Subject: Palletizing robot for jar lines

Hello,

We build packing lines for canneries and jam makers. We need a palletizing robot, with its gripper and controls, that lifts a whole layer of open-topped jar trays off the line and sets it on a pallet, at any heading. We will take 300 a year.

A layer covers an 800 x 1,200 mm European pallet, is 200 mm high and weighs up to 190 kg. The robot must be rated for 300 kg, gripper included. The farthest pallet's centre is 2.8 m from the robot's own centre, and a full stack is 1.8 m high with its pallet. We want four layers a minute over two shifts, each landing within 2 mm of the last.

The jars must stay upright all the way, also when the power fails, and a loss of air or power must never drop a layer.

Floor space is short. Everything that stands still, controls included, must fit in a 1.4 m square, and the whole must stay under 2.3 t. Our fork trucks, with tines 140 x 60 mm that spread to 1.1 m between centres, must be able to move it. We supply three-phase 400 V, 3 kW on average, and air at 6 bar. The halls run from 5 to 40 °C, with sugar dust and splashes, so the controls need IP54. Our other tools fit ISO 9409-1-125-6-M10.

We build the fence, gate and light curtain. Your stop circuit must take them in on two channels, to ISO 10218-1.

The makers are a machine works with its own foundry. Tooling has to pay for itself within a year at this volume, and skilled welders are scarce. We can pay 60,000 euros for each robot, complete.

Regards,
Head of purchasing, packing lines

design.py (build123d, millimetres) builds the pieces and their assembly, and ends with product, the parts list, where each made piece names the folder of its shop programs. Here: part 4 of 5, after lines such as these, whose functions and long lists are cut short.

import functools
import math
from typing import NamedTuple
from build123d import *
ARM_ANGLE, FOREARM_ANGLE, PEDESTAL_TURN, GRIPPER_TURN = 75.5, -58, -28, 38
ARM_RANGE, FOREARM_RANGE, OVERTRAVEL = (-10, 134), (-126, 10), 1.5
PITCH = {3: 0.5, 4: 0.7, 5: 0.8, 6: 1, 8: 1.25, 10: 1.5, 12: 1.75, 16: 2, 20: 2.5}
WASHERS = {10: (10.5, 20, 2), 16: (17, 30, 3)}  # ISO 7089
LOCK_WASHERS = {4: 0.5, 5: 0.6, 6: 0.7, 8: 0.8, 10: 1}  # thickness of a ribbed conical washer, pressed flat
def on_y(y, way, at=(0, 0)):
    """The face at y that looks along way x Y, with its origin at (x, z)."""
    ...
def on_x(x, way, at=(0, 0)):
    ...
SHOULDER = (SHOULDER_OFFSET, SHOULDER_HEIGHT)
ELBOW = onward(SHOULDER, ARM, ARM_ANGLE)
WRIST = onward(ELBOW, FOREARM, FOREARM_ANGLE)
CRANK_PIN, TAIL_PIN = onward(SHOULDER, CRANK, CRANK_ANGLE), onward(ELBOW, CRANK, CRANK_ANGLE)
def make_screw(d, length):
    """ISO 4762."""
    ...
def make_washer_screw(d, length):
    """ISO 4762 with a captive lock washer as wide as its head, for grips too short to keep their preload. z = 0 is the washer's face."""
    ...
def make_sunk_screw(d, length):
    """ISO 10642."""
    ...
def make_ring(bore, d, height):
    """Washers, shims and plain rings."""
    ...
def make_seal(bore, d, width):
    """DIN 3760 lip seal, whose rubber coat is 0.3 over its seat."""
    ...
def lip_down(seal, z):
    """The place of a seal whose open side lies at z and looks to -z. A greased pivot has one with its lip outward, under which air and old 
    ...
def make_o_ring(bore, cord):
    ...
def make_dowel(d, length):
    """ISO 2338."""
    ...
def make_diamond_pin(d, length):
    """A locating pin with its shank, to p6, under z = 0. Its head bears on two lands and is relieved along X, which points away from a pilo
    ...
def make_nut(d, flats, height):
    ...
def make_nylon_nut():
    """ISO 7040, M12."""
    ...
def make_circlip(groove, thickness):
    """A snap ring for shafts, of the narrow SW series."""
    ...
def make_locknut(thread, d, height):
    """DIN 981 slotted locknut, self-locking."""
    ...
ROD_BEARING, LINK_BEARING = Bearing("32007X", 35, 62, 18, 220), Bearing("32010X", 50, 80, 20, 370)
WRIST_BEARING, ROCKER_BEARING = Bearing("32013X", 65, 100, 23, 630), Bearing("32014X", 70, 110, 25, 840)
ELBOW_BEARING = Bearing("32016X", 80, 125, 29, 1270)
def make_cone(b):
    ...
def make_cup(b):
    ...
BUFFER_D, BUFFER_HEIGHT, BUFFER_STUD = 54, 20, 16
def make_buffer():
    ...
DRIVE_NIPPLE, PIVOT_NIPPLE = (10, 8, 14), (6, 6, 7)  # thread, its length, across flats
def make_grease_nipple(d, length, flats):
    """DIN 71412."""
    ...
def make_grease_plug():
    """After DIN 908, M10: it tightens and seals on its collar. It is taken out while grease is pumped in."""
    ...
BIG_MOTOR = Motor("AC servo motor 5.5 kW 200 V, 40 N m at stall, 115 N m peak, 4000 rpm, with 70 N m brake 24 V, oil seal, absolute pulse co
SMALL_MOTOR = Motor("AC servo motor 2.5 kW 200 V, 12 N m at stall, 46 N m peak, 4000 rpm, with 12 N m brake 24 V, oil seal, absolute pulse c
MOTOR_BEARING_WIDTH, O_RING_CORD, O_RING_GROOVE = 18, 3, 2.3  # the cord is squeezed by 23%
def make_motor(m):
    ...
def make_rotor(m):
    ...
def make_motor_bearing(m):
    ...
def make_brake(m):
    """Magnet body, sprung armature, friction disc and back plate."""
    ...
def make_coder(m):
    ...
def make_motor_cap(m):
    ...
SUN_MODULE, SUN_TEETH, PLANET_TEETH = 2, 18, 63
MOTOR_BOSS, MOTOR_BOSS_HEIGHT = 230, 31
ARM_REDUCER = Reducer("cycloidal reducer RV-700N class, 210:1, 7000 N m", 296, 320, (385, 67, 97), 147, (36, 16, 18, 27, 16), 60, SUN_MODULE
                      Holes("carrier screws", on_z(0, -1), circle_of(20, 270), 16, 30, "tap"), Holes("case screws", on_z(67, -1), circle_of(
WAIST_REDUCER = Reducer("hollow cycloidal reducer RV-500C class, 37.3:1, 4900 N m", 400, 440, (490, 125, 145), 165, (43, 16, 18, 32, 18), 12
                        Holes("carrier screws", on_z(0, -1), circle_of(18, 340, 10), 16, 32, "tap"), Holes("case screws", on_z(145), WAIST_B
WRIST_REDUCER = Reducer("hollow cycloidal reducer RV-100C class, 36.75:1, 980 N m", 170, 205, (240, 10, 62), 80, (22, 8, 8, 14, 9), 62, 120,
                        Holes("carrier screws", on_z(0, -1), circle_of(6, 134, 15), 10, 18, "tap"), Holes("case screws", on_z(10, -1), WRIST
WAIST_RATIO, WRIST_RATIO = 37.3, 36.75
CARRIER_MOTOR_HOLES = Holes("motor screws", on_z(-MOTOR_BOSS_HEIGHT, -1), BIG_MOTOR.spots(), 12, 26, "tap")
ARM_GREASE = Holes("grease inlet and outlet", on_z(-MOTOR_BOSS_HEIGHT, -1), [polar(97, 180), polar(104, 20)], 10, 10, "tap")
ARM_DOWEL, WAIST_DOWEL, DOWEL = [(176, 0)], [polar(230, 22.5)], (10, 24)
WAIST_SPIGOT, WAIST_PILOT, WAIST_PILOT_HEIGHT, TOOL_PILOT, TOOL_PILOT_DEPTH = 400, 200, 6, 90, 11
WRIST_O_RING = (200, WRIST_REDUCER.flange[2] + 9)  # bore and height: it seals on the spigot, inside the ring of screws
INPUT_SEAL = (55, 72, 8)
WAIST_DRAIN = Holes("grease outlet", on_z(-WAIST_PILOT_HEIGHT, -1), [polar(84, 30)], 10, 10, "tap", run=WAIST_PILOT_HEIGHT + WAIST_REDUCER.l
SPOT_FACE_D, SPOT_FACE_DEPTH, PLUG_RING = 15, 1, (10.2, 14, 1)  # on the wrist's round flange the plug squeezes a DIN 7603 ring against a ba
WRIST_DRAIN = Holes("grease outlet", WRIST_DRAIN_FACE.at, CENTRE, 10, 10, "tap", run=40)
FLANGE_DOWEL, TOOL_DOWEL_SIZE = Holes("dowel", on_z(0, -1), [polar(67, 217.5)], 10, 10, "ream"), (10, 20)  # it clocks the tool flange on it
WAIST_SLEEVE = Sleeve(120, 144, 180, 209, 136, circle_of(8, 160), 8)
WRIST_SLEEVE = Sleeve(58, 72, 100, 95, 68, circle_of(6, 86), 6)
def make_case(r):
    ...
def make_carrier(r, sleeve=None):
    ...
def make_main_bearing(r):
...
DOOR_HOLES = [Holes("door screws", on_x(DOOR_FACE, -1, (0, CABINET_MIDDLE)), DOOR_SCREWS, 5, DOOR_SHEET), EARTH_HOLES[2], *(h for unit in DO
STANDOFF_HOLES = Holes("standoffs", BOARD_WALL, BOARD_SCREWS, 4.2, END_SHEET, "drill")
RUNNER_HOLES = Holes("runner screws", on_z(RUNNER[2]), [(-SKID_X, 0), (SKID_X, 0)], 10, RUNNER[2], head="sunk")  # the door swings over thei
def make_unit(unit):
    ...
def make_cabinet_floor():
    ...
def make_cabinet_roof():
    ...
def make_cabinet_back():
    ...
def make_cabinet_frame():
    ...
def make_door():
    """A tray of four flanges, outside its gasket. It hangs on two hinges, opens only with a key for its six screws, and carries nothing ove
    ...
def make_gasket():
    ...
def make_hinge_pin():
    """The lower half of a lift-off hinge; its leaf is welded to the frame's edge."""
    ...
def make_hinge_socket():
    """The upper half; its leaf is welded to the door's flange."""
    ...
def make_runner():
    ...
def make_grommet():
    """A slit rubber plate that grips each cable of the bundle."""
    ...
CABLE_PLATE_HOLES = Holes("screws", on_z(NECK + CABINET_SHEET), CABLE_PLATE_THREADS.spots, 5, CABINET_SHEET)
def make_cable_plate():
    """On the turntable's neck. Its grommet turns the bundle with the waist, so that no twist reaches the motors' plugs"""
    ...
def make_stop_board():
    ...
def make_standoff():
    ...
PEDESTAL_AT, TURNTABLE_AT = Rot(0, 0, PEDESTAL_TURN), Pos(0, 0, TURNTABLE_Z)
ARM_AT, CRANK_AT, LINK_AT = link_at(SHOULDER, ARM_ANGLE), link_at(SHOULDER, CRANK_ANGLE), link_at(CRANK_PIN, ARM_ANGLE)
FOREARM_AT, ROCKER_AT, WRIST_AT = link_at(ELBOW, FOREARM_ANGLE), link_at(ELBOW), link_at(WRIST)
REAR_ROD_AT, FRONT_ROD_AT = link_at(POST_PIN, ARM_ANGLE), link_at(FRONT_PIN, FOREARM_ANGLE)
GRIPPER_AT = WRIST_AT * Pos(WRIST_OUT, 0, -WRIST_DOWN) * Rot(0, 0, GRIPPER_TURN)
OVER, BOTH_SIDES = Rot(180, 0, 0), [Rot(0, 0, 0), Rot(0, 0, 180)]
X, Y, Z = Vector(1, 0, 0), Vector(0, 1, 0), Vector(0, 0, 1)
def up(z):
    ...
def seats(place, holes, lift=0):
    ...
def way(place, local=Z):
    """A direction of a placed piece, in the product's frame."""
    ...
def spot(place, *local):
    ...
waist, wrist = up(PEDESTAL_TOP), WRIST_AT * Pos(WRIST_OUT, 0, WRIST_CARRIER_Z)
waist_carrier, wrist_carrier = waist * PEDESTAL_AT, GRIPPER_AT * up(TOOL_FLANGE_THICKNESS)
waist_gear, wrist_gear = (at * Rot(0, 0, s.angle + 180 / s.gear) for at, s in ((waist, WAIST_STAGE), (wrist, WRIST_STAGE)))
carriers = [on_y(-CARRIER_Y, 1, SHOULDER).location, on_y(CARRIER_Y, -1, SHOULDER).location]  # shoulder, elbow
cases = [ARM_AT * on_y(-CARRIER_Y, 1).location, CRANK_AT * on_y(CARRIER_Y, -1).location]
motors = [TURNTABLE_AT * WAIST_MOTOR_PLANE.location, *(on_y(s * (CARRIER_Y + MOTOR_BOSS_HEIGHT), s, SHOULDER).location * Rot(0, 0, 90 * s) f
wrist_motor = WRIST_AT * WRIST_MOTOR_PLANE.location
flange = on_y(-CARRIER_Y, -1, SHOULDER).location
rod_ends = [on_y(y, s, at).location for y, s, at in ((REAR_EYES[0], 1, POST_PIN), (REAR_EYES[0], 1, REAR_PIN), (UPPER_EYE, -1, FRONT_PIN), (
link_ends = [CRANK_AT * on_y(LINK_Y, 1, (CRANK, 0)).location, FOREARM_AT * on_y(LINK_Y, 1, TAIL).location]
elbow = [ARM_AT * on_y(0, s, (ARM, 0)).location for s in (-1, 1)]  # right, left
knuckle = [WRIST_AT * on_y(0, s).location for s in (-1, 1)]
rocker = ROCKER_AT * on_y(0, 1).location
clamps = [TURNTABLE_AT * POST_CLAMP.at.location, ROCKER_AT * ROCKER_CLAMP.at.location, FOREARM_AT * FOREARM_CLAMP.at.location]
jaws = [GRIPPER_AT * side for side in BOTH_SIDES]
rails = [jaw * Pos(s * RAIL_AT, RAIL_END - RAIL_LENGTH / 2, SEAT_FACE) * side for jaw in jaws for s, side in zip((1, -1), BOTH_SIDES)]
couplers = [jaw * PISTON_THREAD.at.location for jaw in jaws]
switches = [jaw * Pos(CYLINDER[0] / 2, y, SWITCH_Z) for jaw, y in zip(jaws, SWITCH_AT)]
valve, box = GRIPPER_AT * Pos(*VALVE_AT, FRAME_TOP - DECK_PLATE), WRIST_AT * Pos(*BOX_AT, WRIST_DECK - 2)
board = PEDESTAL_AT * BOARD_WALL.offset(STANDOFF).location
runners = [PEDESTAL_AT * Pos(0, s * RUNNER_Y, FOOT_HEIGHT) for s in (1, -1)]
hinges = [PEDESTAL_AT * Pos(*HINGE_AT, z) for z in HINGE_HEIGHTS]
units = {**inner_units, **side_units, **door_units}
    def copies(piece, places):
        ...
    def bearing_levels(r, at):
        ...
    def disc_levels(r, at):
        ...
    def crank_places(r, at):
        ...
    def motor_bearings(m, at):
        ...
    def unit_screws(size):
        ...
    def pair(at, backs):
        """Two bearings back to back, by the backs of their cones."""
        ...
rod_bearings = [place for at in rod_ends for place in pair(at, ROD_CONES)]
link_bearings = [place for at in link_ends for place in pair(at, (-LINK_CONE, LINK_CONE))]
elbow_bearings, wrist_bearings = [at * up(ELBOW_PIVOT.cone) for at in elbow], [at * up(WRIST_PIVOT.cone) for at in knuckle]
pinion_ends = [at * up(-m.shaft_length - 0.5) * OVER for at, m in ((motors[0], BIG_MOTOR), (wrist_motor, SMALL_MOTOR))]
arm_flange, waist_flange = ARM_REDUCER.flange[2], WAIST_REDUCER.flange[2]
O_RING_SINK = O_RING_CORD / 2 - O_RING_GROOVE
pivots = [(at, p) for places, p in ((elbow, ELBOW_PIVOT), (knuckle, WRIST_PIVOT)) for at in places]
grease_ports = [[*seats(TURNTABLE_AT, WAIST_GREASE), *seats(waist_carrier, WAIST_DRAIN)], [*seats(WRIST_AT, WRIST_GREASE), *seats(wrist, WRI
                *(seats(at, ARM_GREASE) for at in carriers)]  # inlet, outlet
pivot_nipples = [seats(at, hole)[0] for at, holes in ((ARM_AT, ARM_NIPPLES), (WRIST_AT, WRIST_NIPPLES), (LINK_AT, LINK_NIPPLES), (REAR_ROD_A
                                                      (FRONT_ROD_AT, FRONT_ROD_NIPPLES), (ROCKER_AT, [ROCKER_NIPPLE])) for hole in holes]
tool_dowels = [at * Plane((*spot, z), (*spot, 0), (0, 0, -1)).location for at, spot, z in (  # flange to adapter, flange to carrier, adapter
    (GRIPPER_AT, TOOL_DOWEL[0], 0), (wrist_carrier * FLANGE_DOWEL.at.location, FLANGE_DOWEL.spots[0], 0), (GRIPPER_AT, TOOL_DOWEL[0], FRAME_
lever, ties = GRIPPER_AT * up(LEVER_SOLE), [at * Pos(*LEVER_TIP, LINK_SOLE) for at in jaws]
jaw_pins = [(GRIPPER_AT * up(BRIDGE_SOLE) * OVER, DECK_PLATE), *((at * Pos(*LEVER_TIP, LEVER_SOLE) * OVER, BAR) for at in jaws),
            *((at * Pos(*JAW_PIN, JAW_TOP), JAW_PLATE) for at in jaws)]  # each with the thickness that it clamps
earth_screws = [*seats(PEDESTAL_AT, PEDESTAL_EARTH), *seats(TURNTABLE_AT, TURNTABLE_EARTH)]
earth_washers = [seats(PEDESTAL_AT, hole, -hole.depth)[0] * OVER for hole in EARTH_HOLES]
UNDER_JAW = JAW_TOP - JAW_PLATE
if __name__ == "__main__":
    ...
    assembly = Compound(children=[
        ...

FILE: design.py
        waist_carrier * make_carrier(WAIST_REDUCER, WAIST_SLEEVE),  # Waist reducer carrier-1
        *copies(make_main_bearing(WAIST_REDUCER), bearing_levels(WAIST_REDUCER, waist_carrier)),  # Waist main bearing
        *copies(make_disc(WAIST_REDUCER), disc_levels(WAIST_REDUCER, waist_carrier)),  # Waist cycloidal disc
        *copies(make_crankshaft(WAIST_REDUCER), crank_places(WAIST_REDUCER, waist_carrier)),  # Waist crankshaft
        waist_gear * make_sleeve(WAIST_REDUCER, WAIST_SLEEVE),  # Waist input sleeve-1
        *copies(make_ring(*WASHERS[16]), seats(waist_carrier, WAIST_REDUCER.carrier_holes, TABLE_PLATE)),  # Waist carrier washer
        *copies(make_screw(16, 70), seats(waist_carrier, WAIST_REDUCER.carrier_holes, TABLE_PLATE + WASHERS[16][2])),  # Waist carrier screw
        waist * make_cable_tube(WAIST_TUBE),  # Waist cable tube-1
        waist * up(sum(WAIST_TUBE.seat) / 2) * make_o_ring(*WAIST_TUBE.o_ring),  # Waist tube O-ring-1
        waist * up(WAIST_TUBE.seat[0] - WAIST_TUBE.clip[1]) * make_circlip(*WAIST_TUBE.clip),  # Waist tube circlip-1
        waist_gear * up(WAIST_SLEEVE.top) * make_centre_gear(WAIST_STAGE, WAIST_SLEEVE),  # Waist centre gear-1
        *copies(make_screw(8, 40), seats(waist_gear * up(WAIST_SLEEVE.top), gear_holes(WAIST_STAGE, WAIST_SLEEVE))),  # Waist gear screw
        waist * up(waist_flange + O_RING_SINK) * make_o_ring(WAIST_SPIGOT + 4, O_RING_CORD),  # Waist O-ring-1
        *copies(make_dowel(*DOWEL), [at * Pos(*s[0], z - DOWEL[1] / 2) for at, s, z in ((waist, WAIST_DOWEL, waist_flange), *((case, ARM_DOWEL, arm_flange) for case in cases))]),  # Dowel
        TURNTABLE_AT * make_turntable(),  # Turntable-1
        *copies(make_screw(16, 40), seats(TURNTABLE_AT, WAIST_CASE_HOLES)),  # Waist case screw
        TURNTABLE_AT * up(NECK - 2) * OVER * make_seal(*WAIST_SEAL),  # Waist tube seal-1
        TURNTABLE_AT * make_dog_plate(),  # Dog plate-1
        *copies(make_screw(10, 25), seats(TURNTABLE_AT, DOG_HOLES)),  # Dog screw
        *copies(make_buffer(), [*seats(TURNTABLE_AT, NOSE_BUFFERS), *seats(TURNTABLE_AT, REAR_BUFFER), *seats(ARM_AT, ARM_BUFFERS)]),  # Buffer
        *copies(make_grease_nipple(*DRIVE_NIPPLE), [inlet for inlet, _ in grease_ports]),  # Grease nipple
        *copies(make_grease_plug(), [outlet for _, outlet in grease_ports]),  # Grease plug
        *copies(make_ring(*PLUG_RING), seats(wrist, WRIST_DRAIN)),  # Plug sealing ring
        # The three main motors: waist, shoulder, elbow
        *copies(make_motor(BIG_MOTOR), motors),  # Main motor

        *copies(make_rotor(BIG_MOTOR), motors),  # Main rotor
        *copies(make_motor_bearing(BIG_MOTOR), [place for at in motors for place in motor_bearings(BIG_MOTOR, at)]),  # Main motor bearing
        *copies(make_brake(BIG_MOTOR), motors),  # Main brake
        *copies(make_coder(BIG_MOTOR), motors),  # Main encoder
        *copies(make_motor_cap(BIG_MOTOR), motors),  # Main motor cap
        *copies(make_o_ring(BIG_MOTOR.spigot + 7, O_RING_CORD), [at * up(-O_RING_SINK) for at in motors]),  # Main motor O-ring
        *copies(make_screw(12, 40), [at * Pos(*s, BIG_MOTOR.flange) for at in motors for s in BIG_MOTOR.spots()]),  # Main motor screw
        motors[0] * make_pinion(BIG_MOTOR, WAIST_STAGE),  # Waist pinion-1
        *copies(make_ring(*DRAW_WASHER), pinion_ends),  # Pinion washer
        *copies(make_screw(8, 25), [at * up(DRAW_WASHER[2]) for at in pinion_ends]),  # Pinion screw
        *copies(make_input_gear(), motors[1:]),  # Input gear
        *copies(make_ring(*SEALING_WASHER), [at * up(SUN_END) * OVER for at in motors[1:]]),  # Sealing washer
        *copies(make_screw(8, 110), [at * up(SUN_END - SEALING_WASHER[2]) * OVER for at in motors[1:]]),  # Input gear screw
        # Shoulder and elbow reducers
        *copies(make_case(ARM_REDUCER), cases),  # Arm reducer case
        *copies(make_carrier(ARM_REDUCER), carriers),  # Arm reducer carrier
        *copies(make_main_bearing(ARM_REDUCER), [place for at in carriers for place in bearing_levels(ARM_REDUCER, at)]),  # Arm main bearing
        *copies(make_disc(ARM_REDUCER), [place for at in carriers for place in disc_levels(ARM_REDUCER, at)]),  # Arm cycloidal disc
        *copies(make_crankshaft(ARM_REDUCER), [place for at in carriers for place in crank_places(ARM_REDUCER, at)]),  # Arm crankshaft
        *copies(make_seal(*INPUT_SEAL), [at * up(22 - MOTOR_BOSS_HEIGHT - INPUT_SEAL[2]) for at in carriers]),  # Input seal
        *copies(make_o_ring(ARM_REDUCER.body + 4, O_RING_CORD), [at * up(arm_flange + O_RING_SINK) for at in cases]),  # Arm O-ring
        *copies(make_screw(12, 55), [place for at in cases for place in seats(at, ARM_REDUCER.case_holes)]),  # Arm case screw
        *copies(make_screw(16, 55), [*seats(flange, FLANGE_CARRIER_HOLES), *seats(TURNTABLE_AT, LEFT_CARRIER_HOLES)]),  # Arm carrier screw
        flange * make_shoulder_flange(),  # Shoulder flange-1
        *copies(make_screw(16, 45), seats(flange, FLANGE_RING_HOLES)),  # Ring screw
        # Links
        ARM_AT * make_lower_arm(),  # Lower arm-1
        CRANK_AT * make_crank(),  # Crank-1
        LINK_AT * make_rear_link(),  # Rear link-1
        FOREARM_AT * make_forearm(),  # Forearm-1
        ROCKER_AT * make_rocker(),  # Rocker-1
        REAR_ROD_AT * make_rear_rod(),  # Rear rod-1
        FRONT_ROD_AT * make_front_rod(),  # Front rod-1
        WRIST_AT * make_wrist_housing(),  # Wrist housing-1
        *copies(make_grease_nipple(*PIVOT_NIPPLE), pivot_nipples),  # Pivot nipple
        # Elbow pivot and rocker
        elbow[0] * make_stub(ELBOW_PIVOT),  # Elbow stub-1
        elbow[1] * make_rocker_shaft(),  # Rocker shaft-1
        elbow[0] * up(ELBOW_PIVOT.end()) * make_screw(20, 200),  # Elbow tie screw-1
        *copies(make_cone(ELBOW_BEARING), elbow_bearings),  # Elbow bearing cone
        *copies(make_cup(ELBOW_BEARING), elbow_bearings),  # Elbow bearing cup
        *copies(make_seal(*ELBOW_PIVOT.seal()), [elbow[0] * lip_down(ELBOW_PIVOT.seal(), ELBOW_PIVOT.seal_at()), elbow[1] * up(ELBOW_PIVOT.seal_at())]),  # Elbow seal
        *copies(make_ring(*ELBOW_PIVOT.shim()), [at * up(ELBOW_PIVOT.end()) for at in elbow]),  # Elbow shim
        elbow[0] * make_cap(ELBOW_PIVOT),  # Elbow cap-1
        elbow[1] * make_cap(ELBOW_PIVOT, sealed=True),  # Elbow ring-1
        elbow[1] * up(ELBOW_PIVOT.lug + ELBOW_PIVOT.cap_thickness - 2 - RING_SEAL[2]) * make_seal(*RING_SEAL),  # Elbow ring seal-1
        *copies(make_cone(ROCKER_BEARING), pair(rocker, ROCKER_CONES)),  # Rocker bearing cone
        *copies(make_cup(ROCKER_BEARING), pair(rocker, ROCKER_CONES)),  # Rocker bearing cup
        rocker * lip_down(ROCKER_SEAL, ROCKER_HUB[0] + 2) * make_seal(*ROCKER_SEAL),  # Rocker seal-1
        rocker * up(ROCKER_CONES[1]) * make_locknut(*ROCKER_NUT),  # Rocker locknut-1
        rocker * make_cap(ROCKER_CAP_PIVOT),  # Rocker cap-1
        # Wrist pivot
        *copies(make_stub(WRIST_PIVOT), knuckle),  # Wrist stub
        *copies(make_ring(*WASHERS[16]), [at * up(WRIST_PIVOT.end()) for at in knuckle]),  # Wrist tie washer
        knuckle[0] * up(WRIST_PIVOT.end() + WASHERS[16][2]) * make_screw(16, 300),  # Wrist tie screw-1
        knuckle[1] * up(WRIST_PIVOT.end() + WASHERS[16][2]) * make_nut(16, 24, 14.8),  # Wrist tie nut-1
        *copies(make_cone(WRIST_BEARING), wrist_bearings),  # Wrist bearing cone
        *copies(make_cup(WRIST_BEARING), wrist_bearings),  # Wrist bearing cup
        *copies(make_seal(*WRIST_PIVOT.seal()), [at * lip_down(WRIST_PIVOT.seal(), WRIST_PIVOT.seal_at()) for at in knuckle]),  # Wrist seal
        *copies(make_ring(*WRIST_PIVOT.shim()), [at * up(WRIST_PIVOT.end()) for at in knuckle]),  # Wrist shim
        *copies(make_cap(WRIST_PIVOT), knuckle),  # Wrist cap
        *copies(make_sunk_screw(6, 20), [place for at, p in (*pivots[:2], (rocker, ROCKER_CAP_PIVOT), *pivots[2:]) for place in seats(at, p.cap_holes())]),  # Cap screw
        # Ends of the rear link: crank, tail
        *copies(make_link_pin(), link_ends),  # Link pin
        *copies(make_turned(LINK_SLEEVE), link_ends),  # Link sleeve
        *copies(make_turned(LINK_SPACER), link_ends),  # Link spacer
        *copies(make_cone(LINK_BEARING), link_bearings),  # Link bearing cone
        *copies(make_cup(LINK_BEARING), link_bearings),  # Link bearing cup
        *copies(make_seal(*LINK_SEAL), [side * lip_down(LINK_SEAL, 1 - LINK_HALF) for at in link_ends for side in (at, at * OVER)]),  # Link seal
        *copies(make_screw(16, 40), [at * up(LINK_SCREW_AT) * OVER for at in link_ends]),  # Link draw screw
        *copies(make_sunk_screw(8, 25), [place for at in link_ends for place in seats(at, LINK_PIN_HOLES)]),  # Link pin screw
        # Rod ends: post, rocker's rear leg, rocker's front leg, wrist lever
        *copies(make_socket_pin(ROD_PIN, ROD_SOCKET, in_tip=True), rod_ends),  # Rod pin
        *copies(make_turned(ROD_SPACER), rod_ends),  # Rod spacer
        *copies(make_cone(ROD_BEARING), rod_bearings),  # Rod bearing cone
        *copies(make_cup(ROD_BEARING), rod_bearings),  # Rod bearing cup
        *copies(make_ring(*ROD_SHIMS), [at * up((sum(ROD_CONES) - ROD_SHIMS[2]) / 2) for at in rod_ends]),  # Rod shim pack
        *copies(make_seal(*ROD_SEAL), [at * lip_down(ROD_SEAL, 0) for at in rod_ends]),  # Rod seal
        *copies(make_ring(*ROD_WASHER), [at * up(ROD_NUT_AT) for at in rod_ends]),  # Rod washer
        *copies(make_locknut(*ROD_NUT), [at * up(ROD_NUT_AT) * OVER for at in rod_ends]),  # Rod locknut
        *copies(make_turned(ROD_CAP), rod_ends),  # Rod cap
        # Flange drive
        wrist * make_case(WRIST_REDUCER),  # Wrist reducer case-1
        wrist_carrier * make_carrier(WRIST_REDUCER, WRIST_SLEEVE),  # Wrist reducer carrier-1
        *copies(make_main_bearing(WRIST_REDUCER), bearing_levels(WRIST_REDUCER, wrist_carrier)),  # Wrist main bearing
        *copies(make_disc(WRIST_REDUCER), disc_levels(WRIST_REDUCER, wrist_carrier)),  # Wrist cycloidal disc
        *copies(make_crankshaft(WRIST_REDUCER), crank_places(WRIST_REDUCER, wrist_carrier)),  # Wrist crankshaft
        wrist_gear * make_sleeve(WRIST_REDUCER, WRIST_SLEEVE),  # Wrist input sleeve-1
        *copies(make_screw(8, 70), seats(wrist, WRIST_REDUCER.case_holes)),  # Wrist case screw
        wrist * up(WRIST_O_RING[1]) * make_o_ring(WRIST_O_RING[0], O_RING_CORD),  # Wrist O-ring-1
        wrist * make_cable_tube(WRIST_TUBE),  # Wrist cable tube-1
        wrist * up(sum(WRIST_TUBE.seat) / 2) * make_o_ring(*WRIST_TUBE.o_ring),  # Wrist tube O-ring-1
        wrist * up(WRIST_TUBE.seat[0] - WRIST_TUBE.clip[1]) * make_circlip(*WRIST_TUBE.clip),  # Wrist tube circlip-1
        WRIST_AT * Pos(*TOOL_AXIS, WRIST_DECK - 4) * OVER * make_seal(*WRIST_TUBE_SEAL),  # Wrist tube seal-1
        wrist_gear * up(WRIST_SLEEVE.top) * make_centre_gear(WRIST_STAGE, WRIST_SLEEVE),  # Wrist centre gear-1
        *copies(make_screw(6, 30), seats(wrist_gear * up(WRIST_SLEEVE.top), gear_holes(WRIST_STAGE, WRIST_SLEEVE))),  # Wrist gear screw
        wrist_motor * make_motor(SMALL_MOTOR),  # Wrist motor-1
        wrist_motor * make_rotor(SMALL_MOTOR),  # Wrist rotor-1
        *copies(make_motor_bearing(SMALL_MOTOR), motor_bearings(SMALL_MOTOR, wrist_motor)),  # Wrist motor bearing
        wrist_motor * make_brake(SMALL_MOTOR),  # Wrist brake-1
        wrist_motor * make_coder(SMALL_MOTOR),  # Wrist encoder-1
        wrist_motor * make_motor_cap(SMALL_MOTOR),  # Wrist motor cap-1
        wrist_motor * up(-O_RING_SINK) * make_o_ring(SMALL_MOTOR.spigot + 7, O_RING_CORD),  # Wrist motor O-ring-1
        *copies(make_screw(8, 30), [wrist_motor * Pos(*s, SMALL_MOTOR.flange) for s in SMALL_MOTOR.spots()]),  # Wrist motor screw
        wrist_motor * make_pinion(SMALL_MOTOR, WRIST_STAGE),  # Wrist pinion-1
        GRIPPER_AT * make_tool_flange(),  # Tool flange-1
        *copies(make_washer_screw(10, 20), seats(GRIPPER_AT, TOOL_FLANGE_HOLES[0])),  # Tool flange screw
        # Cable ways
        TURNTABLE_AT * make_cable_plate(),  # Cable plate-1
        *copies(make_washer_screw(5, 12), seats(TURNTABLE_AT, CABLE_PLATE_HOLES)),  # Cable plate screw
        *copies(make_grommet(), [up(CABINET_ROOF), TURNTABLE_AT * up(NECK + CABINET_SHEET)]),  # Grommet
        FOREARM_AT * on_y(EDGE_GROMMET_AT, 1, HARNESS_IN).location * make_edge_grommet(),  # Edge grommet-1
        REAR_ROD_AT * make_cable_guard(),  # Cable guard-1
        *copies(make_washer_screw(6, 12), seats(REAR_ROD_AT, GUARD_HOLES)),  # Guard screw
        *copies(make_clamp(), clamps),  # Harness clamp
        *copies(make_screw(6, 45), [at * Pos(*s, CLAMP_HEIGHT) for at in clamps for s in CLAMP_SCREWS]),  # Clamp screw
        box * make_wrist_box(),  # Wrist junction box-1
        *copies(make_washer_screw(6, 16), [WRIST_AT * Pos(*s, WRIST_DECK + 2) for s in BOX_SCREWS]),  # Box screw
        # Gripper
        *copies(make_diamond_pin(*TOOL_DOWEL_SIZE), tool_dowels),  # Tool dowel
        GRIPPER_AT * make_adapter(),  # Adapter-1
        *copies(make_ring(*WASHERS[10]), [GRIPPER_AT * Pos(*s, -ADAPTER_FLANGE) * OVER for s in ADAPTER_HOLES[0].spots]),  # Adapter washer
        *copies(make_screw(10, 30), [GRIPPER_AT * Pos(*s, -ADAPTER_FLANGE - WASHERS[10][2]) * OVER for s in ADAPTER_HOLES[0].spots]),  # Adapter screw
        GRIPPER_AT * make_deck(),  # Deck-1
        *copies(make_screw(12, 30), seats(GRIPPER_AT, DECK_HOLES[0])),  # Deck screw
        *copies(make_keel(), [at * on_x(DECK_SIDE / 2, 1).location for at in jaws]),  # Keel
        *copies(make_cross_plate(), [at * on_y(CYLINDER_Y, -1).location for at in jaws]),  # Cross plate
        *copies(make_end_plate(), [at * on_y(FRAME[1] / 2, -1).location for at in jaws]),  # End plate
        *copies(make_side_plate(), jaws),  # Side plate
        GRIPPER_AT * make_bridge(),  # Bridge-1
        *copies(make_rail_seat(), [at * Pos(RAIL_AT, 0, SEAT_FACE) for at in jaws]),  # Rail seat
        *copies(make_rail(), rails),  # Guide rail
        *copies(make_screw(5, 16), [place for at in rails for place in seats(at, RAIL_HOLES)]),  # Rail screw
        *copies(make_carriage(), [at * Pos(s * RAIL_AT, y, SEAT_FACE) for at in jaws for s in (1, -1) for y in CARRIAGES]),  # Guide carriage
        *copies(make_cylinder(), jaws),  # Cylinder
        *copies(make_piston(), jaws),  # Piston
        *copies(make_cylinder_switch(), switches),  # Cylinder switch
        *copies(make_coupler(), couplers),  # Rod coupler
        *copies(make_screw(10, 20), [place for at in jaws for place in seats(at, CYLINDER_THREADS, CROSS_PLATE)]),  # Cylinder screw
        valve * make_valve(),  # Valve-1
        *copies(make_screw(5, 45), seats(valve, VALVE_HOLES)),  # Valve screw
        seats(valve, VALVE_PORTS)[0] * make_fitting(*PRESSURE_SWITCH),  # Pressure switch-1
        seats(valve, VALVE_PORTS)[1] * make_fitting(*BLEED_VALVE),  # Bleed valve-1
        *copies(make_jaw_plate(), jaws),  # Jaw plate
        *copies(make_jaw_panel(), [at * on_y(JAW_FACE + PAD + PANEL, -1).location for at in jaws]),  # Jaw panel
        *copies(make_jaw_pad(), [at * on_y(JAW_FACE + PAD, -1).location for at in jaws]),  # Jaw pad
        *copies(make_lug(), [at * Pos(0, LUG_Y, JAW_TOP) for at in jaws]),  # Jaw lug
        *copies(make_gusset(), [at * place for at in jaws for place in (*(Plane((u, JAW_FACE + PAD + PANEL, UNDER_JAW), Y, -X).location for u in GUSSETS), *(Plane((u, LUG_Y + LUG[1], JAW_TOP), Y, X).location for u in (-30, 30)))]),  # Gusset
        *copies(make_jaw_rib(), [at * Plane((u, 0, UNDER_JAW), Y, X).location for at in jaws for u in RIBS]),  # Jaw rib
        *copies(make_jaw_beam(), [at * on_x(s * RAIL_AT / 2, 1, (JAW_FACE + PAD - JAW_BEAM[0] / 2, UNDER_JAW - JAW_BEAM[1] / 2)).location for at in jaws for s in (1, -1)]),  # Jaw beam
        *copies(make_screw(5, 14), [place for at in jaws for place in seats(at, JAW_HOLES)]),  # Jaw screw
        *copies(make_screw(12, 35), [place for at in couplers for place in seats(at, COUPLER_THREAD, LUG[1])]),  # Lug screw
        lever * make_jaw_lever(),  # Jaw lever-1
        *copies(make_jaw_link(), ties),  # Jaw link
        *copies(make_bush(), [lever, *(at * Pos(*s) for at in ties for s in TIE_HOLES.spots)]),  # Bush
        *copies(make_socket_pin(JAW_PIN_SECTION, JAW_PIN_SOCKET), [at for at, _ in jaw_pins]),  # Jaw pin
        *copies(make_nylon_nut(), [at * up(-clamped) * OVER for at, clamped in jaw_pins]),  # Jaw pin nut
        # Controller
        PEDESTAL_AT * make_cabinet_floor(),  # Cabinet floor-1
        PEDESTAL_AT * make_cabinet_roof(),  # Cabinet roof-1
        PEDESTAL_AT * make_cabinet_back(),  # Cabinet back-1
        PEDESTAL_AT * make_cabinet_frame(),  # Cabinet frame-1
        PEDESTAL_AT * make_door(),  # Door-1
        *copies(make_ring(*DOOR_SPACER), seats(PEDESTAL_AT, FRAME_THREADS)),  # Door spacer
        PEDESTAL_AT * on_x(DOOR_FACE + DOOR_SHEET, 1, (0, CABINET_MIDDLE)).location * make_gasket(),  # Door gasket-1
        *copies(make_hinge_pin(), hinges),  # Hinge pin
        *copies(make_hinge_socket(), hinges),  # Hinge socket
        *copies(make_screw(5, 20), seats(PEDESTAL_AT, DOOR_HOLES[0])),  # Door screw
        *copies(make_runner(), runners),  # Runner
        *copies(make_sunk_screw(10, 30), [place for at in runners for place in seats(at, RUNNER_HOLES)]),  # Runner screw
        PEDESTAL_AT * AMPLIFIER.at.location * make_unit(AMPLIFIER),  # Amplifier-1
        PEDESTAL_AT * PROCESSOR.at.location * make_unit(PROCESSOR),  # Processor-1
        PEDESTAL_AT * CONTACTORS.at.location * make_unit(CONTACTORS),  # Contactors-1
        PEDESTAL_AT * RESISTOR.at.location * make_unit(RESISTOR),  # Braking resistor-1
        PEDESTAL_AT * INLET.at.location * make_unit(INLET),  # Mains inlet-1
        PEDESTAL_AT * AIR_INLET.at.location * make_unit(AIR_INLET),  # Air inlet-1
        PEDESTAL_AT * CONNECTOR.at.location * make_unit(CONNECTOR),  # Connector block-1
        PEDESTAL_AT * TRANSFORMER.at.location * make_unit(TRANSFORMER),  # Transformer-1
        PEDESTAL_AT * FAN.at.location * make_unit(FAN),  # Fan unit-1
        PEDESTAL_AT * BREAKER.at.location * make_unit(BREAKER),  # Breaker-1
        PEDESTAL_AT * LINE_SOCKET.at.location * make_unit(LINE_SOCKET),  # Line socket-1
        PEDESTAL_AT * SAFETY_SOCKET.at.location * make_unit(SAFETY_SOCKET),  # Safety socket-1
        PEDESTAL_AT * OPERATOR_SOCKET.at.location * make_unit(OPERATOR_SOCKET),  # Operator socket-1
        PEDESTAL_AT * STOP_BUTTON.at.location * make_unit(STOP_BUTTON),  # Stop button-1
        PEDESTAL_AT * BATTERIES.at.location * make_unit(BATTERIES),  # Battery case-1
        *copies(make_washer_screw(4, 10), unit_screws(4)),  # Unit screw M4
        *copies(make_washer_screw(5, 12), unit_screws(5)),  # Unit screw M5
        *copies(make_washer_screw(6, 14), unit_screws(6)),  # Unit screw M6
        *copies(make_washer_screw(8, 16), unit_screws(8)),  # Unit screw M8

        *copies(make_screw(6, 16), [seats(PEDESTAL_AT, hole)[0] for hole in EARTH_HOLES]),  # Earth stud
        *copies(make_ring(*TOOTHED_WASHER), [*earth_washers, *earth_screws]),  # Earth washer
        *copies(make_nut(6, 10, 5.2), [at * up(TOOTHED_WASHER[2]) for at in earth_washers]),  # Earth nut
        *copies(make_screw(6, 12), [at * up(TOOTHED_WASHER[2]) for at in earth_screws]),  # Earth screw
        *copies(make_standoff(), seats(PEDESTAL_AT, STANDOFF_HOLES, -END_SHEET)),  # Standoff
        board * make_stop_board(),  # Stop board-1
        *copies(make_screw(3, 8), [board * Pos(*s, BOARD_THICKNESS) for s in BOARD_SCREWS]),  # Board screw
    ])

    # ------------------------------------------------------------ Names of copies
    def one(*names):
        return [name + "-1" for name in names]

    def nth(name, *numbers):
        return [f"{name}-{k}" for k in numbers]

    def lot(name, size, k=0):
        """The k-th run of that many copies."""
        return nth(name, *range(k * size + 1, (k + 1) * size + 1))

    def of(k, *names):
        return [f"{name}-{k + 1}" for name in names]

    # ------------------------------------------------------------ Pieces
    YELLOW, GREY, DARK, CABINET_GREY = "#f0c010 paint", "#55585e paint", "#252b3a paint", "#4a4d52 paint"
    IRON, LIGHT, SHAFT, GEAR, STEEL, SHEET, INOX = "ductile iron", "aluminium A356", "alloy steel 42CrMo4", "case-hardening steel 16MnCr5", "mild steel S235", "steel DC01", "stainless steel 304"
    # The foundry delivers the A356 castings solution-treated, quenched and aged to T6.
    made = {
        "Pedestal": ("cast iron", GREY), "Fork plate": ("structural steel S355", "black paint"), "Fork loop": ("structural steel S355", "black paint"), "Turntable": (IRON, YELLOW), "Dog plate": (STEEL, YELLOW),
        "Shoulder flange": (IRON, YELLOW), "Lower arm": (IRON, YELLOW), "Crank": (IRON, YELLOW), "Rear link": (IRON, YELLOW), "Forearm": (LIGHT, YELLOW), "Rocker": (LIGHT, YELLOW),
        "Rear rod": (LIGHT, YELLOW), "Front rod": (LIGHT, YELLOW), "Wrist housing": (LIGHT, YELLOW), "Cable guard": (SHEET, YELLOW), "Cable plate": (SHEET, YELLOW),
        "Waist cable tube": ("steel C45", "steel"), "Wrist cable tube": ("steel C45", "steel"), "Waist centre gear": (GEAR, "steel"), "Wrist centre gear": (GEAR, "steel"),
        "Waist pinion": (GEAR, "steel"), "Wrist pinion": (GEAR, "steel"), "Input gear": (GEAR, "steel"), "Elbow stub": (SHAFT, "steel"), "Rocker shaft": (SHAFT, "steel"), "Wrist stub": (SHAFT, "steel"),
        "Elbow cap": ("steel C45", DARK), "Elbow ring": ("steel C45", YELLOW), "Rocker cap": ("steel C45", DARK), "Wrist cap": ("steel C45", DARK), "Rod cap": ("aluminium 6061-T6", DARK),
        "Link pin": (SHAFT, "blackened steel"), "Link sleeve": ("steel C45", YELLOW), "Link spacer": ("steel C45", "steel"), "Rod pin": (SHAFT, "blackened steel"), "Rod spacer": ("steel C45", "steel"),
        "Rod washer": (SHAFT, "blackened steel"), "Tool flange": ("steel C45", "blackened steel"), "Adapter": ("aluminium 6061-T6", "aluminium"), "Jaw pad": ("rubber NBR", "black rubber"),
        **{name: (INOX, "stainless steel") for name in ("Deck", "Keel", "Cross plate", "End plate", "Side plate", "Rail seat", "Bridge", "Jaw lever", "Jaw link")}, "Jaw pin": (SHAFT, "blackened steel"),
        **{name: ("aluminium 5052-H32", "aluminium") for name in ("Jaw plate", "Jaw panel", "Jaw rib", "Gusset")}, **{name: ("aluminium 6061-T6", "aluminium") for name in ("Jaw beam", "Jaw lug")},
        **{name: (SHEET, CABINET_GREY) for name in ("Cabinet floor", "Cabinet roof", "Cabinet back", "Cabinet frame", "Door")}, "Runner": (STEEL, CABINET_GREY), "Stop board": ("FR4", "green"),
    }
    pieces = {name: {"folder": name.lower().replace(" ", "_"), "material": material, "finish": finish} for name, (material, finish) in made.items()}
    pieces["Rod pin"]["threads"], pieces["Rocker shaft"]["threads"], pieces["Jaw pin"]["threads"] = [ROD_THREAD], [ROCKER_THREAD], [JAW_PIN_THREAD]

    def bought(name, what, grams=None, finish="steel", material="steel", threads=None):
        pieces[name] = {"bought": what, "finish": finish, "material": material, **({"grams": round(grams, 1)} if grams else {}), **({"threads": threads} if threads else {})}

    def thread(male, d, pitch, z0, z1):
        return [{"male": male, "d": d, "pitch": pitch, "from": [0, 0, z0], "to": [0, 0, z1]}]

    # Screws on the moving robot are of class 12.9, tightened to torque, with threadlocker.
    for size, names in {
        "ISO4762 M3x8": ["Board screw"], "ISO4762 M5x14": ["Jaw screw"], "ISO4762 M5x16": ["Rail screw"], "ISO4762 M5x20": ["Door screw"],
        "ISO4762 M5x45": ["Valve screw"], "ISO4762 M6x12": ["Earth screw"], "ISO4762 M6x16": ["Earth stud"], "ISO4762 M6x30": ["Wrist gear screw"],
        "ISO4762 M6x45": ["Clamp screw"], "ISO4762 M8x25": ["Pinion screw"], "ISO4762 M8x30": ["Wrist motor screw"], "ISO4762 M8x40": ["Waist gear screw"],
        "ISO4762 M8x70": ["Wrist case screw"], "ISO4762 M8x110": ["Input gear screw"], "ISO4762 M10x20": ["Cylinder screw"], "ISO4762 M10x25": ["Dog screw"],
        "ISO4762 M10x30": ["Adapter screw"], "ISO4762 M12x30": ["Deck screw"], "ISO4762 M12x35": ["Lug screw"], "ISO4762 M12x40": ["Main motor screw"], "ISO4762 M12x55": ["Arm case screw"],
        "ISO4762 M16x40": ["Waist case screw", "Link draw screw"], "ISO4762 M16x45": ["Bracket screw", "Ring screw"], "ISO4762 M16x55": ["Arm carrier screw"], "ISO4762 M16x70": ["Waist carrier screw"],
        "ISO4762 M16x300": ["Wrist tie screw"], "ISO4762 M20x200": ["Elbow tie screw"], "ISO10642 M6x20": ["Cap screw"], "ISO10642 M8x25": ["Link pin screw"], "ISO10642 M10x30": ["Runner screw"],
        "ISO4032 M16": ["Wrist tie nut"], "ISO7089 M16": ["Wrist tie washer", "Waist carrier washer"], "ISO7089 M10": ["Adapter washer"], "ISO7040 M12": ["Jaw pin nut"], "ISO4032 M6": ["Earth nut"],
        "ISO2338 10x24": ["Dowel"], "STANDOFF M3x13": ["Standoff"],
    }.items():
        pieces.update({name: {"bought": size, "finish": "blackened steel"} for name in names})
    for name, (d, length) in {"Unit screw M4": (4, 10), "Unit screw M5": (5, 12), "Cable plate screw": (5, 12), "Guard screw": (6, 12), "Unit screw M6": (6, 14), "Box screw": (6, 16),
                              "Unit screw M8": (8, 16), "Tool flange screw": (10, 20)}.items():
        bought(name, f"socket cap screw M{d}x{length}, class 12.9, with captive lock washer", finish="blackened steel", threads=thread(True, d, PITCH[d], 0, LOCK_WASHERS[d] - length))
    for name, bore in (("Waist O-ring", WAIST_SPIGOT + 4), ("Arm O-ring", ARM_REDUCER.body + 4), ("Wrist O-ring", WRIST_O_RING[0]), ("Main motor O-ring", BIG_MOTOR.spigot + 7), ("Wrist motor O-ring", SMALL_MOTOR.spigot + 7)):
        pieces[name] = {"bought": f"ORING {bore:g}x{O_RING_CORD}", "material": "rubber NBR"}
    for name, tube, grams in (("Waist", WAIST_TUBE, 30), ("Wrist", WRIST_TUBE, 8)):
        pieces[name + " tube O-ring"] = {"bought": "ORING {}x{}".format(*tube.o_ring), "material": "rubber NBR"}
        bought(name + " tube circlip", f"circlip SW {tube.d}x{tube.clip[1]}", grams, "blackened steel", "spring steel")
        pieces[name + " tube circlip"]["flexible"] = True
    for name, size in (("Waist tube seal", WAIST_SEAL), ("Wrist tube seal", WRIST_TUBE_SEAL), ("Input seal", INPUT_SEAL), ("Elbow seal", ELBOW_PIVOT.seal()), ("Elbow ring seal", RING_SEAL),
                       ("Rocker seal", ROCKER_SEAL), ("Wrist seal", WRIST_PIVOT.seal()), ("Link seal", LINK_SEAL), ("Rod seal", ROD_SEAL)):
        bought(name, "rotary shaft seal DIN 3760 {}x{}x{} NBR".format(*size), size[1] * 0.6, "black rubber", "rubber NBR")
    for name, b in (("Elbow", ELBOW_BEARING), ("Rocker", ROCKER_BEARING), ("Wrist", WRIST_BEARING), ("Link", LINK_BEARING), ("Rod", ROD_BEARING)):
        for ring, share in (("cone", 0.68), ("cup", 0.32)):
            bought(f"{name} bearing {ring}", f"tapered roller bearing {b.name}, {b.bore}x{b.d}x{b.width}", share * b.grams)
    for name, r, sleeve in (("Waist", WAIST_REDUCER, WAIST_SLEEVE), ("Arm", ARM_REDUCER, None), ("Wrist", WRIST_REDUCER, WRIST_SLEEVE)):
        bought(name + " reducer case", r.name, 300 * r.kg, "#14171f paint", threads={"Waist": r.case_holes.threads(), "Wrist": WRIST_DRAIN.threads()}.get(name))
        bought(name + " reducer carrier", r.name, 430 * r.kg, "blackened steel", threads=r.carrier_holes.threads() + {"Waist": WAIST_DRAIN.threads(), "Arm": CARRIER_MOTOR_HOLES.threads() + ARM_GREASE.threads()}.get(name, []))
        for part, grams in (("main bearing", 20 * r.kg), ("cycloidal disc", 65 * r.kg), ("crankshaft", r.crank_grams())):
            bought(f"{name} {part}", r.name, grams)
        if sleeve:
            bought(name + " input sleeve", r.name, 35 * r.kg, threads=sleeve.threads().threads())
    for name, m in (("Main", BIG_MOTOR), ("Wrist", SMALL_MOTOR)):
        bought(name + " motor", m.name, 600 * m.kg, "#14171f paint")
        bought(name + " rotor", m.name, 230 * m.kg, threads=m.end_thread().threads())
        bought(name + " motor bearing", m.name, 15 * m.kg)
        bought(name + " brake", m.name, 120 * m.kg)
        bought(name + " encoder", m.name, 300, "aluminium", "aluminium")
        bought(name + " motor cap", m.name, 10 * m.kg, "#c8283c plastic", "PBT-GF30")
    for name, unit in units.items():
        colour = {"Stop button": "#c8283c plastic", "Breaker": "black plastic", "Battery case": "black plastic", "Fan unit": CABINET_GREY, "Processor": "#e0b020 plastic"}.get(name, "#8a8f96 paint")
        bought(name, unit.rating, 1000 * unit.kg, colour, threads=unit.threads().threads())
    bought("Pinion washer", "shaft end washer 9x42x4", 42)
    bought("Sealing washer", "sealing ring DIN 7603 A 8x14x1", 0.9, "copper", "copper")
    bought("Elbow shim", "peelable shim ring {}x{}x{}".format(*ELBOW_PIVOT.shim()), 9)
    bought("Wrist shim", "peelable shim ring {}x{}x{}".format(*WRIST_PIVOT.shim()), 7)
    bought("Rod shim pack", "pack of support and shim rings DIN 988 {}x{}, {} thick".format(*ROD_SHIMS), 34)
    bought("Bush", f"flanged plain bearing, PTFE-lined bronze, {BUSH[0]}x{BUSH[1]}x{BAR + BUSH[3]}", 5, "bronze", "phosphor bronze")
    bought("Earth washer", "toothed lock washer DIN 6798 A 6.4", 0.4, "zinc steel")
    bought("Door spacer", "steel spacer sleeve {}x{}x{}".format(*DOOR_SPACER), 4, CABINET_GREY)
    bought("Door gasket", "self-adhesive closed-cell EPDM foam gasket {2}x{3}, frame of {0}x{1} inside".format(*GASKET), 40, "black rubber", "foam")
    bought("Hinge pin", "weld-on lift-off hinge {}x{}, half with the pin".format(*HINGE), 50, CABINET_GREY)
    bought("Hinge socket", "weld-on lift-off hinge {}x{}, half with the socket".format(*HINGE), 35, CABINET_GREY)
    bought("Rod locknut", "self-locking slotted locknut KM5, M25x1.5", 25, "blackened steel", threads=thread(False, 25, 1.5, 0, ROD_NUT[2]))
    bought("Rocker locknut", "self-locking slotted locknut KM14, M70x2", 240, threads=thread(False, 70, 2, 0, ROCKER_NUT[2]))
    bought("Buffer", "rubber buffer 54x20 with M10 stud", 90, "black rubber", "rubber NR", thread(True, 10, 1.5, 0, -BUFFER_STUD))
    bought("Grease nipple", "grease nipple DIN 71412 M10", 10, "zinc steel", threads=thread(True, 10, 1.5, 0, -8))
    bought("Pivot nipple", "grease nipple DIN 71412 M6", 3, "zinc steel", threads=thread(True, 6, 1, 0, -PIVOT_NIPPLE[1]))
    bought("Tool dowel", "diamond locating pin {}x{}, hardened and ground, shank p6, head g6".format(*TOOL_DOWEL_SIZE), 10)
    bought("Grease plug", "collar screw plug after DIN 908, M10", 7, "zinc steel", threads=thread(True, 10, 1.5, 0, -8))
    bought("Plug sealing ring", "sealing ring DIN 7603 A 10x14x1", 0.6, "copper", "copper")
    bought("Edge grommet", f"open rubber grommet for a {HARNESS_IN_D} mm hole", 20, "black rubber", "rubber CR")
    bought("Harness clamp", f"block clamp DIN 3015-1, group 3, for {CLAMP_BORE} mm", 35, YELLOW, "PA6")
    bought("Wrist junction box", "junction box with terminal block and keyed connectors, 250 V 20 A, for motor, encoder, 24 V tool signals and air", 900, YELLOW, "aluminium")
    guide, cylinder = f"linear guide size 20, rail {RAIL_LENGTH} with two carriages", f"compact air cylinder ISO 21287, bore {CYLINDER[2]}, stroke {JAW_STROKE}, 10 bar, with throttle fittings and a reed switch 24 V"
    bought("Guide rail", guide, 750)
    bought("Guide carriage", guide, 300, threads=CARRIAGE_THREADS.threads())
    bought("Cylinder", cylinder, 2400, "aluminium", "aluminium", CYLINDER_THREADS.threads())
    bought("Piston", cylinder, 850, threads=PISTON_THREAD.threads())
    bought("Cylinder switch", cylinder, 5, "black plastic", "PA6")
    bought("Rod coupler", "self-aligning rod coupler M12, 1 mm and 4 degrees, 5 kN", 200, "zinc steel", threads=thread(True, 12, 1.75, 0, -COUPLER[2]) + COUPLER_THREAD.threads())
    bought("Valve", "5/2 double solenoid valve 24 V 2 W, 10 bar, with non-return inlet, two pairs of outlets and terminals for three switches", 350, "aluminium", "aluminium",
           [{**port, "pitch": 1} for port in VALVE_PORTS.threads()])  # if power or air fails, trapped air keeps the jaws shut only until it leaks away or a hose bursts
    bought("Pressure switch", "pressure switch 24 V, M10x1, set to 5.2 bar", 50, "black plastic", "PA6", thread(True, 10, 1, 0, -8))
    bought("Bleed valve", "push-button bleed valve M10x1, 10 bar", 25, "brass", "brass", thread(True, 10, 1, 0, -8))  # it lets the trapped air out before a jam is cleared
    bought("Grommet", f"slit cable entry grommet for a {GROMMET_HOLE} mm hole, {len(BUNDLE)} cables", 150, "black rubber", "rubber CR")

    # ------------------------------------------------------------ Bodies
    def gearing(name, k=0):
        """What lies in a reducer's carrier."""
        return [*of(k, name + " reducer carrier"), *lot(name + " main bearing", 2, k), *lot(name + " cycloidal disc", 2, k)]

    def stator(name, k=0):
        return [*of(k, name + " motor", name + " brake", name + " encoder", name + " motor cap"), *lot(name + " motor bearing", 2, k)]

    def rod_pin(k):
        return [*of(k, "Rod pin", "Rod spacer", "Rod shim pack", "Rod washer", "Rod locknut"), *lot("Rod bearing cone", 2, k)]

    def rod_end(k):
        return [*of(k, "Rod seal", "Rod cap"), *lot("Rod bearing cup", 2, k)]

    def link_pin(k):
        return [*of(k, "Link pin", "Link sleeve", "Link spacer", "Link draw screw"), *lot("Link bearing cone", 2, k), *lot("Link pin screw", 4, k)]

    def clamp(k):
        return [*of(k, "Harness clamp"), *lot("Clamp screw", 2, k)]

    def input_gear(k):
        return of(k, "Input gear", "Sealing washer", "Input gear screw")

    def greasing(k):
        return of(k, "Grease nipple", "Grease plug")

    def nipples(k):
        return lot("Pivot nipple", 2, k) if k < 5 else of(2 * k, "Pivot nipple")

    def pinned(k):
        return of(k, "Jaw pin", "Jaw pin nut")

    def on_case(k):
        return [*of(k, "Arm reducer case", "Arm O-ring"), *of(k + 1, "Dowel"), *lot("Arm case screw", 24, k)]

    bodies = {
        "pedestal": one("Pedestal"),
        "turntable": [*one("Turntable", "Waist reducer case", "Waist O-ring", "Dowel", "Waist tube seal", "Dog plate", "Shoulder flange"), *lot("Waist case screw", 12), *lot("Dog screw", 2), *lot("Buffer", 3),
                      *one("Cable plate"), *lot("Cable plate screw", 3), "Grommet-2", "Earth washer-5", "Earth screw-2", "Grease nipple-1", *greasing(2), *greasing(3),
                      *(c for k in range(3) for c in stator("Main", k)), *lot("Main motor O-ring", 3), *lot("Main motor screw", 12), *gearing("Arm", 0), *gearing("Arm", 1),
                      *lot("Input seal", 2), *lot("Arm carrier screw", 40), *lot("Ring screw", 12), *rod_pin(0), *clamp(0)],
        "waist gear": [*one("Waist input sleeve", "Waist centre gear"), *lot("Waist gear screw", 8)],
        "waist rotor": one("Main rotor", "Waist pinion", "Pinion washer", "Pinion screw"),
        "shoulder rotor": [*of(1, "Main rotor"), *input_gear(0)],
        "elbow rotor": [*of(2, "Main rotor"), *input_gear(1)],
        **{f"{axis} planet {j + 1}": of(3 * k + j, "Arm crankshaft") for k, axis in enumerate(("shoulder", "elbow")) for j in range(3)},
        "lower arm": [*one("Lower arm", "Elbow cap", "Elbow ring", "Elbow ring seal"), *on_case(0), *nth("Buffer", 4, 5), *lot("Elbow bearing cup", 2), *lot("Elbow seal", 2), *lot("Elbow shim", 2), *lot("Cap screw", 8), *nipples(0)],
        "crank": [*one("Crank"), *on_case(1), *link_pin(0)],
        "rear link": [*one("Rear link"), *lot("Link bearing cup", 4), *lot("Link seal", 4), *nipples(2)],
        "forearm": [*one("Forearm", "Elbow stub", "Rocker shaft", "Elbow tie screw", "Rocker locknut", "Wrist tie screw", "Wrist tie nut", "Edge grommet"), *lot("Elbow bearing cone", 2), *lot("Rocker bearing cone", 2),
                    *lot("Wrist stub", 2), *lot("Wrist tie washer", 2), *lot("Wrist bearing cone", 2), *link_pin(1), *clamp(2)],
        "rocker": [*one("Rocker", "Rocker seal", "Rocker cap"), *lot("Rocker bearing cup", 2), *lot("Cap screw", 4, 2), *rod_pin(1), *rod_pin(2), *clamp(1), *nipples(5)],
        "rear rod": [*one("Rear rod", "Cable guard"), *lot("Guard screw", 4), *rod_end(0), *rod_end(1), *nipples(3)],
        "front rod": [*one("Front rod"), *rod_end(2), *rod_end(3), *nipples(4)],
        "wrist": [*one("Wrist housing", "Wrist reducer case", "Wrist O-ring", "Wrist tube seal", "Wrist motor O-ring", "Wrist junction box"), *stator("Wrist"), *lot("Wrist motor screw", 4), *lot("Wrist case screw", 12),
                  *lot("Wrist bearing cup", 2), *lot("Wrist seal", 2), *lot("Wrist shim", 2), *lot("Wrist cap", 2), *lot("Cap screw", 4, 3), *lot("Cap screw", 4, 4), *lot("Box screw", 2), *greasing(1), *one("Plug sealing ring"), *rod_pin(3), *nipples(1)],
        "flange gear": [*one("Wrist input sleeve", "Wrist centre gear"), *lot("Wrist gear screw", 6)],
        "flange rotor": [*one("Wrist rotor", "Wrist pinion"), *of(1, "Pinion washer", "Pinion screw")],
        "gripper": [*gearing("Wrist"), *lot("Wrist crankshaft", 3), *one("Wrist cable tube", "Wrist tube O-ring", "Wrist tube circlip", "Tool flange", "Adapter", "Deck", "Bridge", "Valve", "Pressure switch", "Bleed valve"),
                    *lot("Tool dowel", 3), *lot("Rail seat", 2), *lot("Cylinder switch", 2), *lot("Tool flange screw", 6), *lot("Adapter washer", 6), *lot("Adapter screw", 6), *pinned(0),
                    *lot("Deck screw", 6), *(c for k in (0, 1) for c in of(k, "Keel", "Cross plate", "End plate", "Side plate", "Cylinder", "Valve screw")), *lot("Guide rail", 4), *lot("Rail screw", 24), *lot("Cylinder screw", 8)],
        **{name: [*of(k, "Jaw plate", "Jaw panel", "Jaw pad", "Jaw lug", "Lug screw", "Rod coupler", "Piston"), *lot("Gusset", 7, k), *lot("Jaw rib", 3, k), *lot("Jaw beam", 2, k), *lot("Guide carriage", 4, k),
                  *lot("Jaw screw", 16, k), *pinned(3 + k)] for k, name in enumerate(("far jaw", "near jaw"))},
        "jaw lever": [*one("Jaw lever", "Bush"), *pinned(1), *pinned(2)],
        **{name: [*of(k, "Jaw link"), *nth("Bush", 2 * k + 2, 2 * k + 3)] for k, name in enumerate(("far link", "near link"))},
    }

    # ------------------------------------------------------------ Joins
    def joined(how, first, seconds):
        return [[first, second, how] for second in seconds]

    joins = [
        *(j for k in (0, 1) for j in joined("weld", f"Fork plate-{k + 1}", lot("Fork loop", 2, k))),  # MIG fillets
        ["Waist tube circlip-1", "Waist cable tube-1", "snap"], ["Wrist tube circlip-1", "Wrist cable tube-1", "snap"],
        *joined("press", "Tool flange-1", lot("Tool dowel", 2)), ["Adapter-1", "Tool dowel-3", "press"],
        *([case, dowel, "press"] for case, dowel in zip([*one("Waist reducer case"), *lot("Arm reducer case", 2)], lot("Dowel", 3))),
        ["Grommet-2", "Cable plate-1", "snap"], ["Edge grommet-1", "Forearm-1", "press"],
        ["Jaw lever-1", "Bush-1", "press"], *(j for k, name in enumerate(("far link", "near link")) for j in joined("press", f"Jaw link-{k + 1}", bodies[name][1:])),
        ["Turntable-1", "Waist tube seal-1", "press"], *(j for k in (0, 1) for j in joined("press", f"Arm reducer carrier-{k + 1}", of(k, "Input seal"))),
        *joined("press", "Lower arm-1", lot("Elbow seal", 2)), ["Elbow ring-1", "Elbow ring seal-1", "press"],
        *joined("press", "Forearm-1", [*one("Elbow stub", "Rocker shaft"), *lot("Wrist stub", 2)]), *joined("press", "Rocker-1", [*lot("Rocker bearing cup", 2), "Rocker seal-1"]),
        *joined("press", "Wrist housing-1", [*lot("Wrist seal", 2), "Wrist tube seal-1"]), *joined("press", "Rear link-1", [*lot("Link bearing cup", 4), *lot("Link seal", 4)]),
        *joined("press", "Rear rod-1", [*rod_end(0), *rod_end(1)]), *joined("press", "Front rod-1", [*rod_end(2), *rod_end(3)]),
        # TIG seams of the gripper's frame and jaws
        *joined("weld", "Deck-1", [*lot("Keel", 2), *lot("Cross plate", 2)]), *joined("weld", "Bridge-1", lot("Cross plate", 2)),
        *(j for k in (1, 2) for j in (*joined("weld", f"Cross plate-{k}", lot("Keel", 2)), *joined("weld", f"End plate-{k}", [*lot("Keel", 2), *lot("Side plate", 2)]))),
        *([*of(k, "Side plate", "Rail seat"), "weld"] for k in (0, 1)),  # unbroken fillets along both edges
        *(j for k in (0, 1) for j in (*joined("weld", f"Jaw plate-{k + 1}", [*of(k, "Jaw panel", "Jaw lug"), *lot("Gusset", 7, k), *lot("Jaw rib", 3, k), *lot("Jaw beam", 2, k)]),
                                      *joined("weld", f"Jaw panel-{k + 1}", [*lot("Gusset", 7, k)[:5], *lot("Jaw beam", 2, k)]),
                                      *joined("weld", f"Jaw beam-{2 * k + 1}", lot("Jaw rib", 3, k)[1:]), *joined("weld", f"Jaw beam-{2 * k + 2}", lot("Jaw rib", 3, k)[:2]),
                                      *joined("weld", f"Jaw lug-{k + 1}", lot("Gusset", 7, k)[5:]), *joined("glue", f"Jaw panel-{k + 1}", of(k, "Jaw pad")))),
        # MIG seams of the cabinet
        *joined("weld", "Cabinet floor-1", [*one("Cabinet roof", "Cabinet back", "Cabinet frame"), *lot("Runner", 2)]), *joined("weld", "Cabinet roof-1", one("Cabinet back", "Cabinet frame")),
        *joined("press", "Cabinet back-1", lot("Standoff", 6)), ["Grommet-1", "Cabinet roof-1", "snap"], *joined("weld", "Cabinet frame-1", lot("Hinge pin", 2)),
        *joined("weld", "Door-1", [*lot("Door spacer", 6), *lot("Hinge socket", 2)]), ["Door-1", "Door gasket-1", "glue"],
    ]

    # ------------------------------------------------------------ Joints
    def hinge(name, on, moves, at, axis=Y, **more):
        return {"name": name, "type": "hinge", "on": on, "moves": moves, "at": list(at), "axis": list(axis), **more}

    def across(at, y=0):
        return Vector(at[0], y, at[1])

    # Axes 2 and 3 limit each other: the controller keeps lower arm and forearm 14 to 158 degrees apart (3143 reach), and keeps
    # this wide gripper clear of the base. Each is listed with its whole range
    joints = [
        hinge("waist", "pedestal", "turntable", waist.position, Z, range=[-180 + PEDESTAL_TURN, 180 + PEDESTAL_TURN]),
        hinge("shoulder", "turntable", "lower arm", across(SHOULDER, -CARRIER_Y), range=[ARM_ANGLE - a for a in ARM_RANGE[::-1]], after={"elbow": -34}),
        hinge("elbow", "turntable", "crank", across(SHOULDER, CARRIER_Y), range=[FOREARM_ANGLE - a for a in FOREARM_RANGE[::-1]], after={"shoulder": 46, "waist": PEDESTAL_TURN, "flange": -GRIPPER_TURN}),
        hinge("crank pin", "crank", "rear link", across(CRANK_PIN, LINK_Y)), hinge("elbow pivot", "lower arm", "forearm", across(ELBOW)),
        hinge("rocker pivot", "forearm", "rocker", across(ELBOW, ROCKER_PARTING)), hinge("post pin", "turntable", "rear rod", spot(rod_ends[0], 0, 0, 30)),
        hinge("rocker pin", "rocker", "front rod", spot(rod_ends[2], 0, 0, 30)), hinge("wrist pivot", "forearm", "wrist", across(WRIST)),
        hinge("flange", "wrist", "gripper", wrist.position, Z, range=[-270 - GRIPPER_TURN, 270 - GRIPPER_TURN]),
        *({"name": name, "type": "slide", "on": "gripper", "moves": name, "at": list(spot(at, 0, LUG_Y, PISTON_Z)), "axis": list(way(at, -Y)), "range": [0, JAW_STROKE]} for name, at in zip(("far jaw", "near jaw"), jaws)),
        hinge("jaw lever", "gripper", "jaw lever", spot(lever, 0, 0, BAR / 2), Z), *(hinge(name, "jaw lever", name, spot(at, 0, 0, BAR / 2), Z) for name, at in zip(("far link", "near link"), ties)),
        hinge("waist gear", "turntable", "waist gear", spot(waist, 0, 0, WAIST_SLEEVE.top), Z), hinge("waist rotor", "turntable", "waist rotor", motors[0].position, Z),
        hinge("flange gear", "wrist", "flange gear", spot(wrist, 0, 0, WRIST_SLEEVE.top), Z), hinge("flange rotor", "wrist", "flange rotor", wrist_motor.position, Z),
    ]
    couples = [
        {"follows": "waist gear", "drive": "waist", "ratio": -WAIST_RATIO, "between": one("Waist input sleeve", "Waist reducer carrier"), "unit": True},
        {"follows": "waist rotor", "drive": "waist gear", "ratio": -WAIST_STAGE.gear / WAIST_STAGE.pinion, "between": one("Waist pinion", "Waist centre gear")},
        {"follows": "flange gear", "drive": "flange", "ratio": WRIST_RATIO, "between": one("Wrist input sleeve", "Wrist reducer carrier"), "unit": True},
        {"follows": "flange rotor", "drive": "flange gear", "ratio": -WRIST_STAGE.gear / WRIST_STAGE.pinion, "between": one("Wrist pinion", "Wrist centre gear")},
    ]
    for k, axis in enumerate(("shoulder", "elbow")):
        joints.append(hinge(axis + " rotor", "turntable", axis + " rotor", motors[k + 1].position))
        for j, at in enumerate(crank_places(ARM_REDUCER, carriers[k])):
            planet = f"{axis} planet {j + 1}"
            joints.append(hinge(planet, "turntable", planet, spot(at, 0, 0, ARM_REDUCER.levels()[2])))
            couples.append({"follows": planet, "drive": axis, "ratio": ARM_REDUCER.pins, "between": [*bodies[planet], *of(k, "Arm reducer case")], "unit": True})
        couples.append({"follows": axis + " rotor", "drive": axis + " planet 1", "ratio": -PLANET_TEETH / SUN_TEETH, "between": [*of(k, "Input gear"), *bodies[axis + " planet 1"]]})
    loops = [{"between": between, "at": list(at), "axis": list(Y)} for between, at in
             ((["rear link", "forearm"], across(TAIL_PIN, LINK_Y)), (["rear rod", "rocker"], spot(rod_ends[1], 0, 0, 30)), (["front rod", "wrist"], spot(rod_ends[3], 0, 0, 30)))]
    loops += [{"between": [side + " link", side + " jaw"], "at": list(spot(at, 0, TIE_LENGTH, BAR / 2)), "axis": list(Z)} for side, at in zip(("far", "near"), ties)]
    stops = [{"joint": name, "at": end, "between": of(k, "Piston", "Cylinder")} for k, name in enumerate(("far jaw", "near jaw")) for end in (0, JAW_STROKE)]
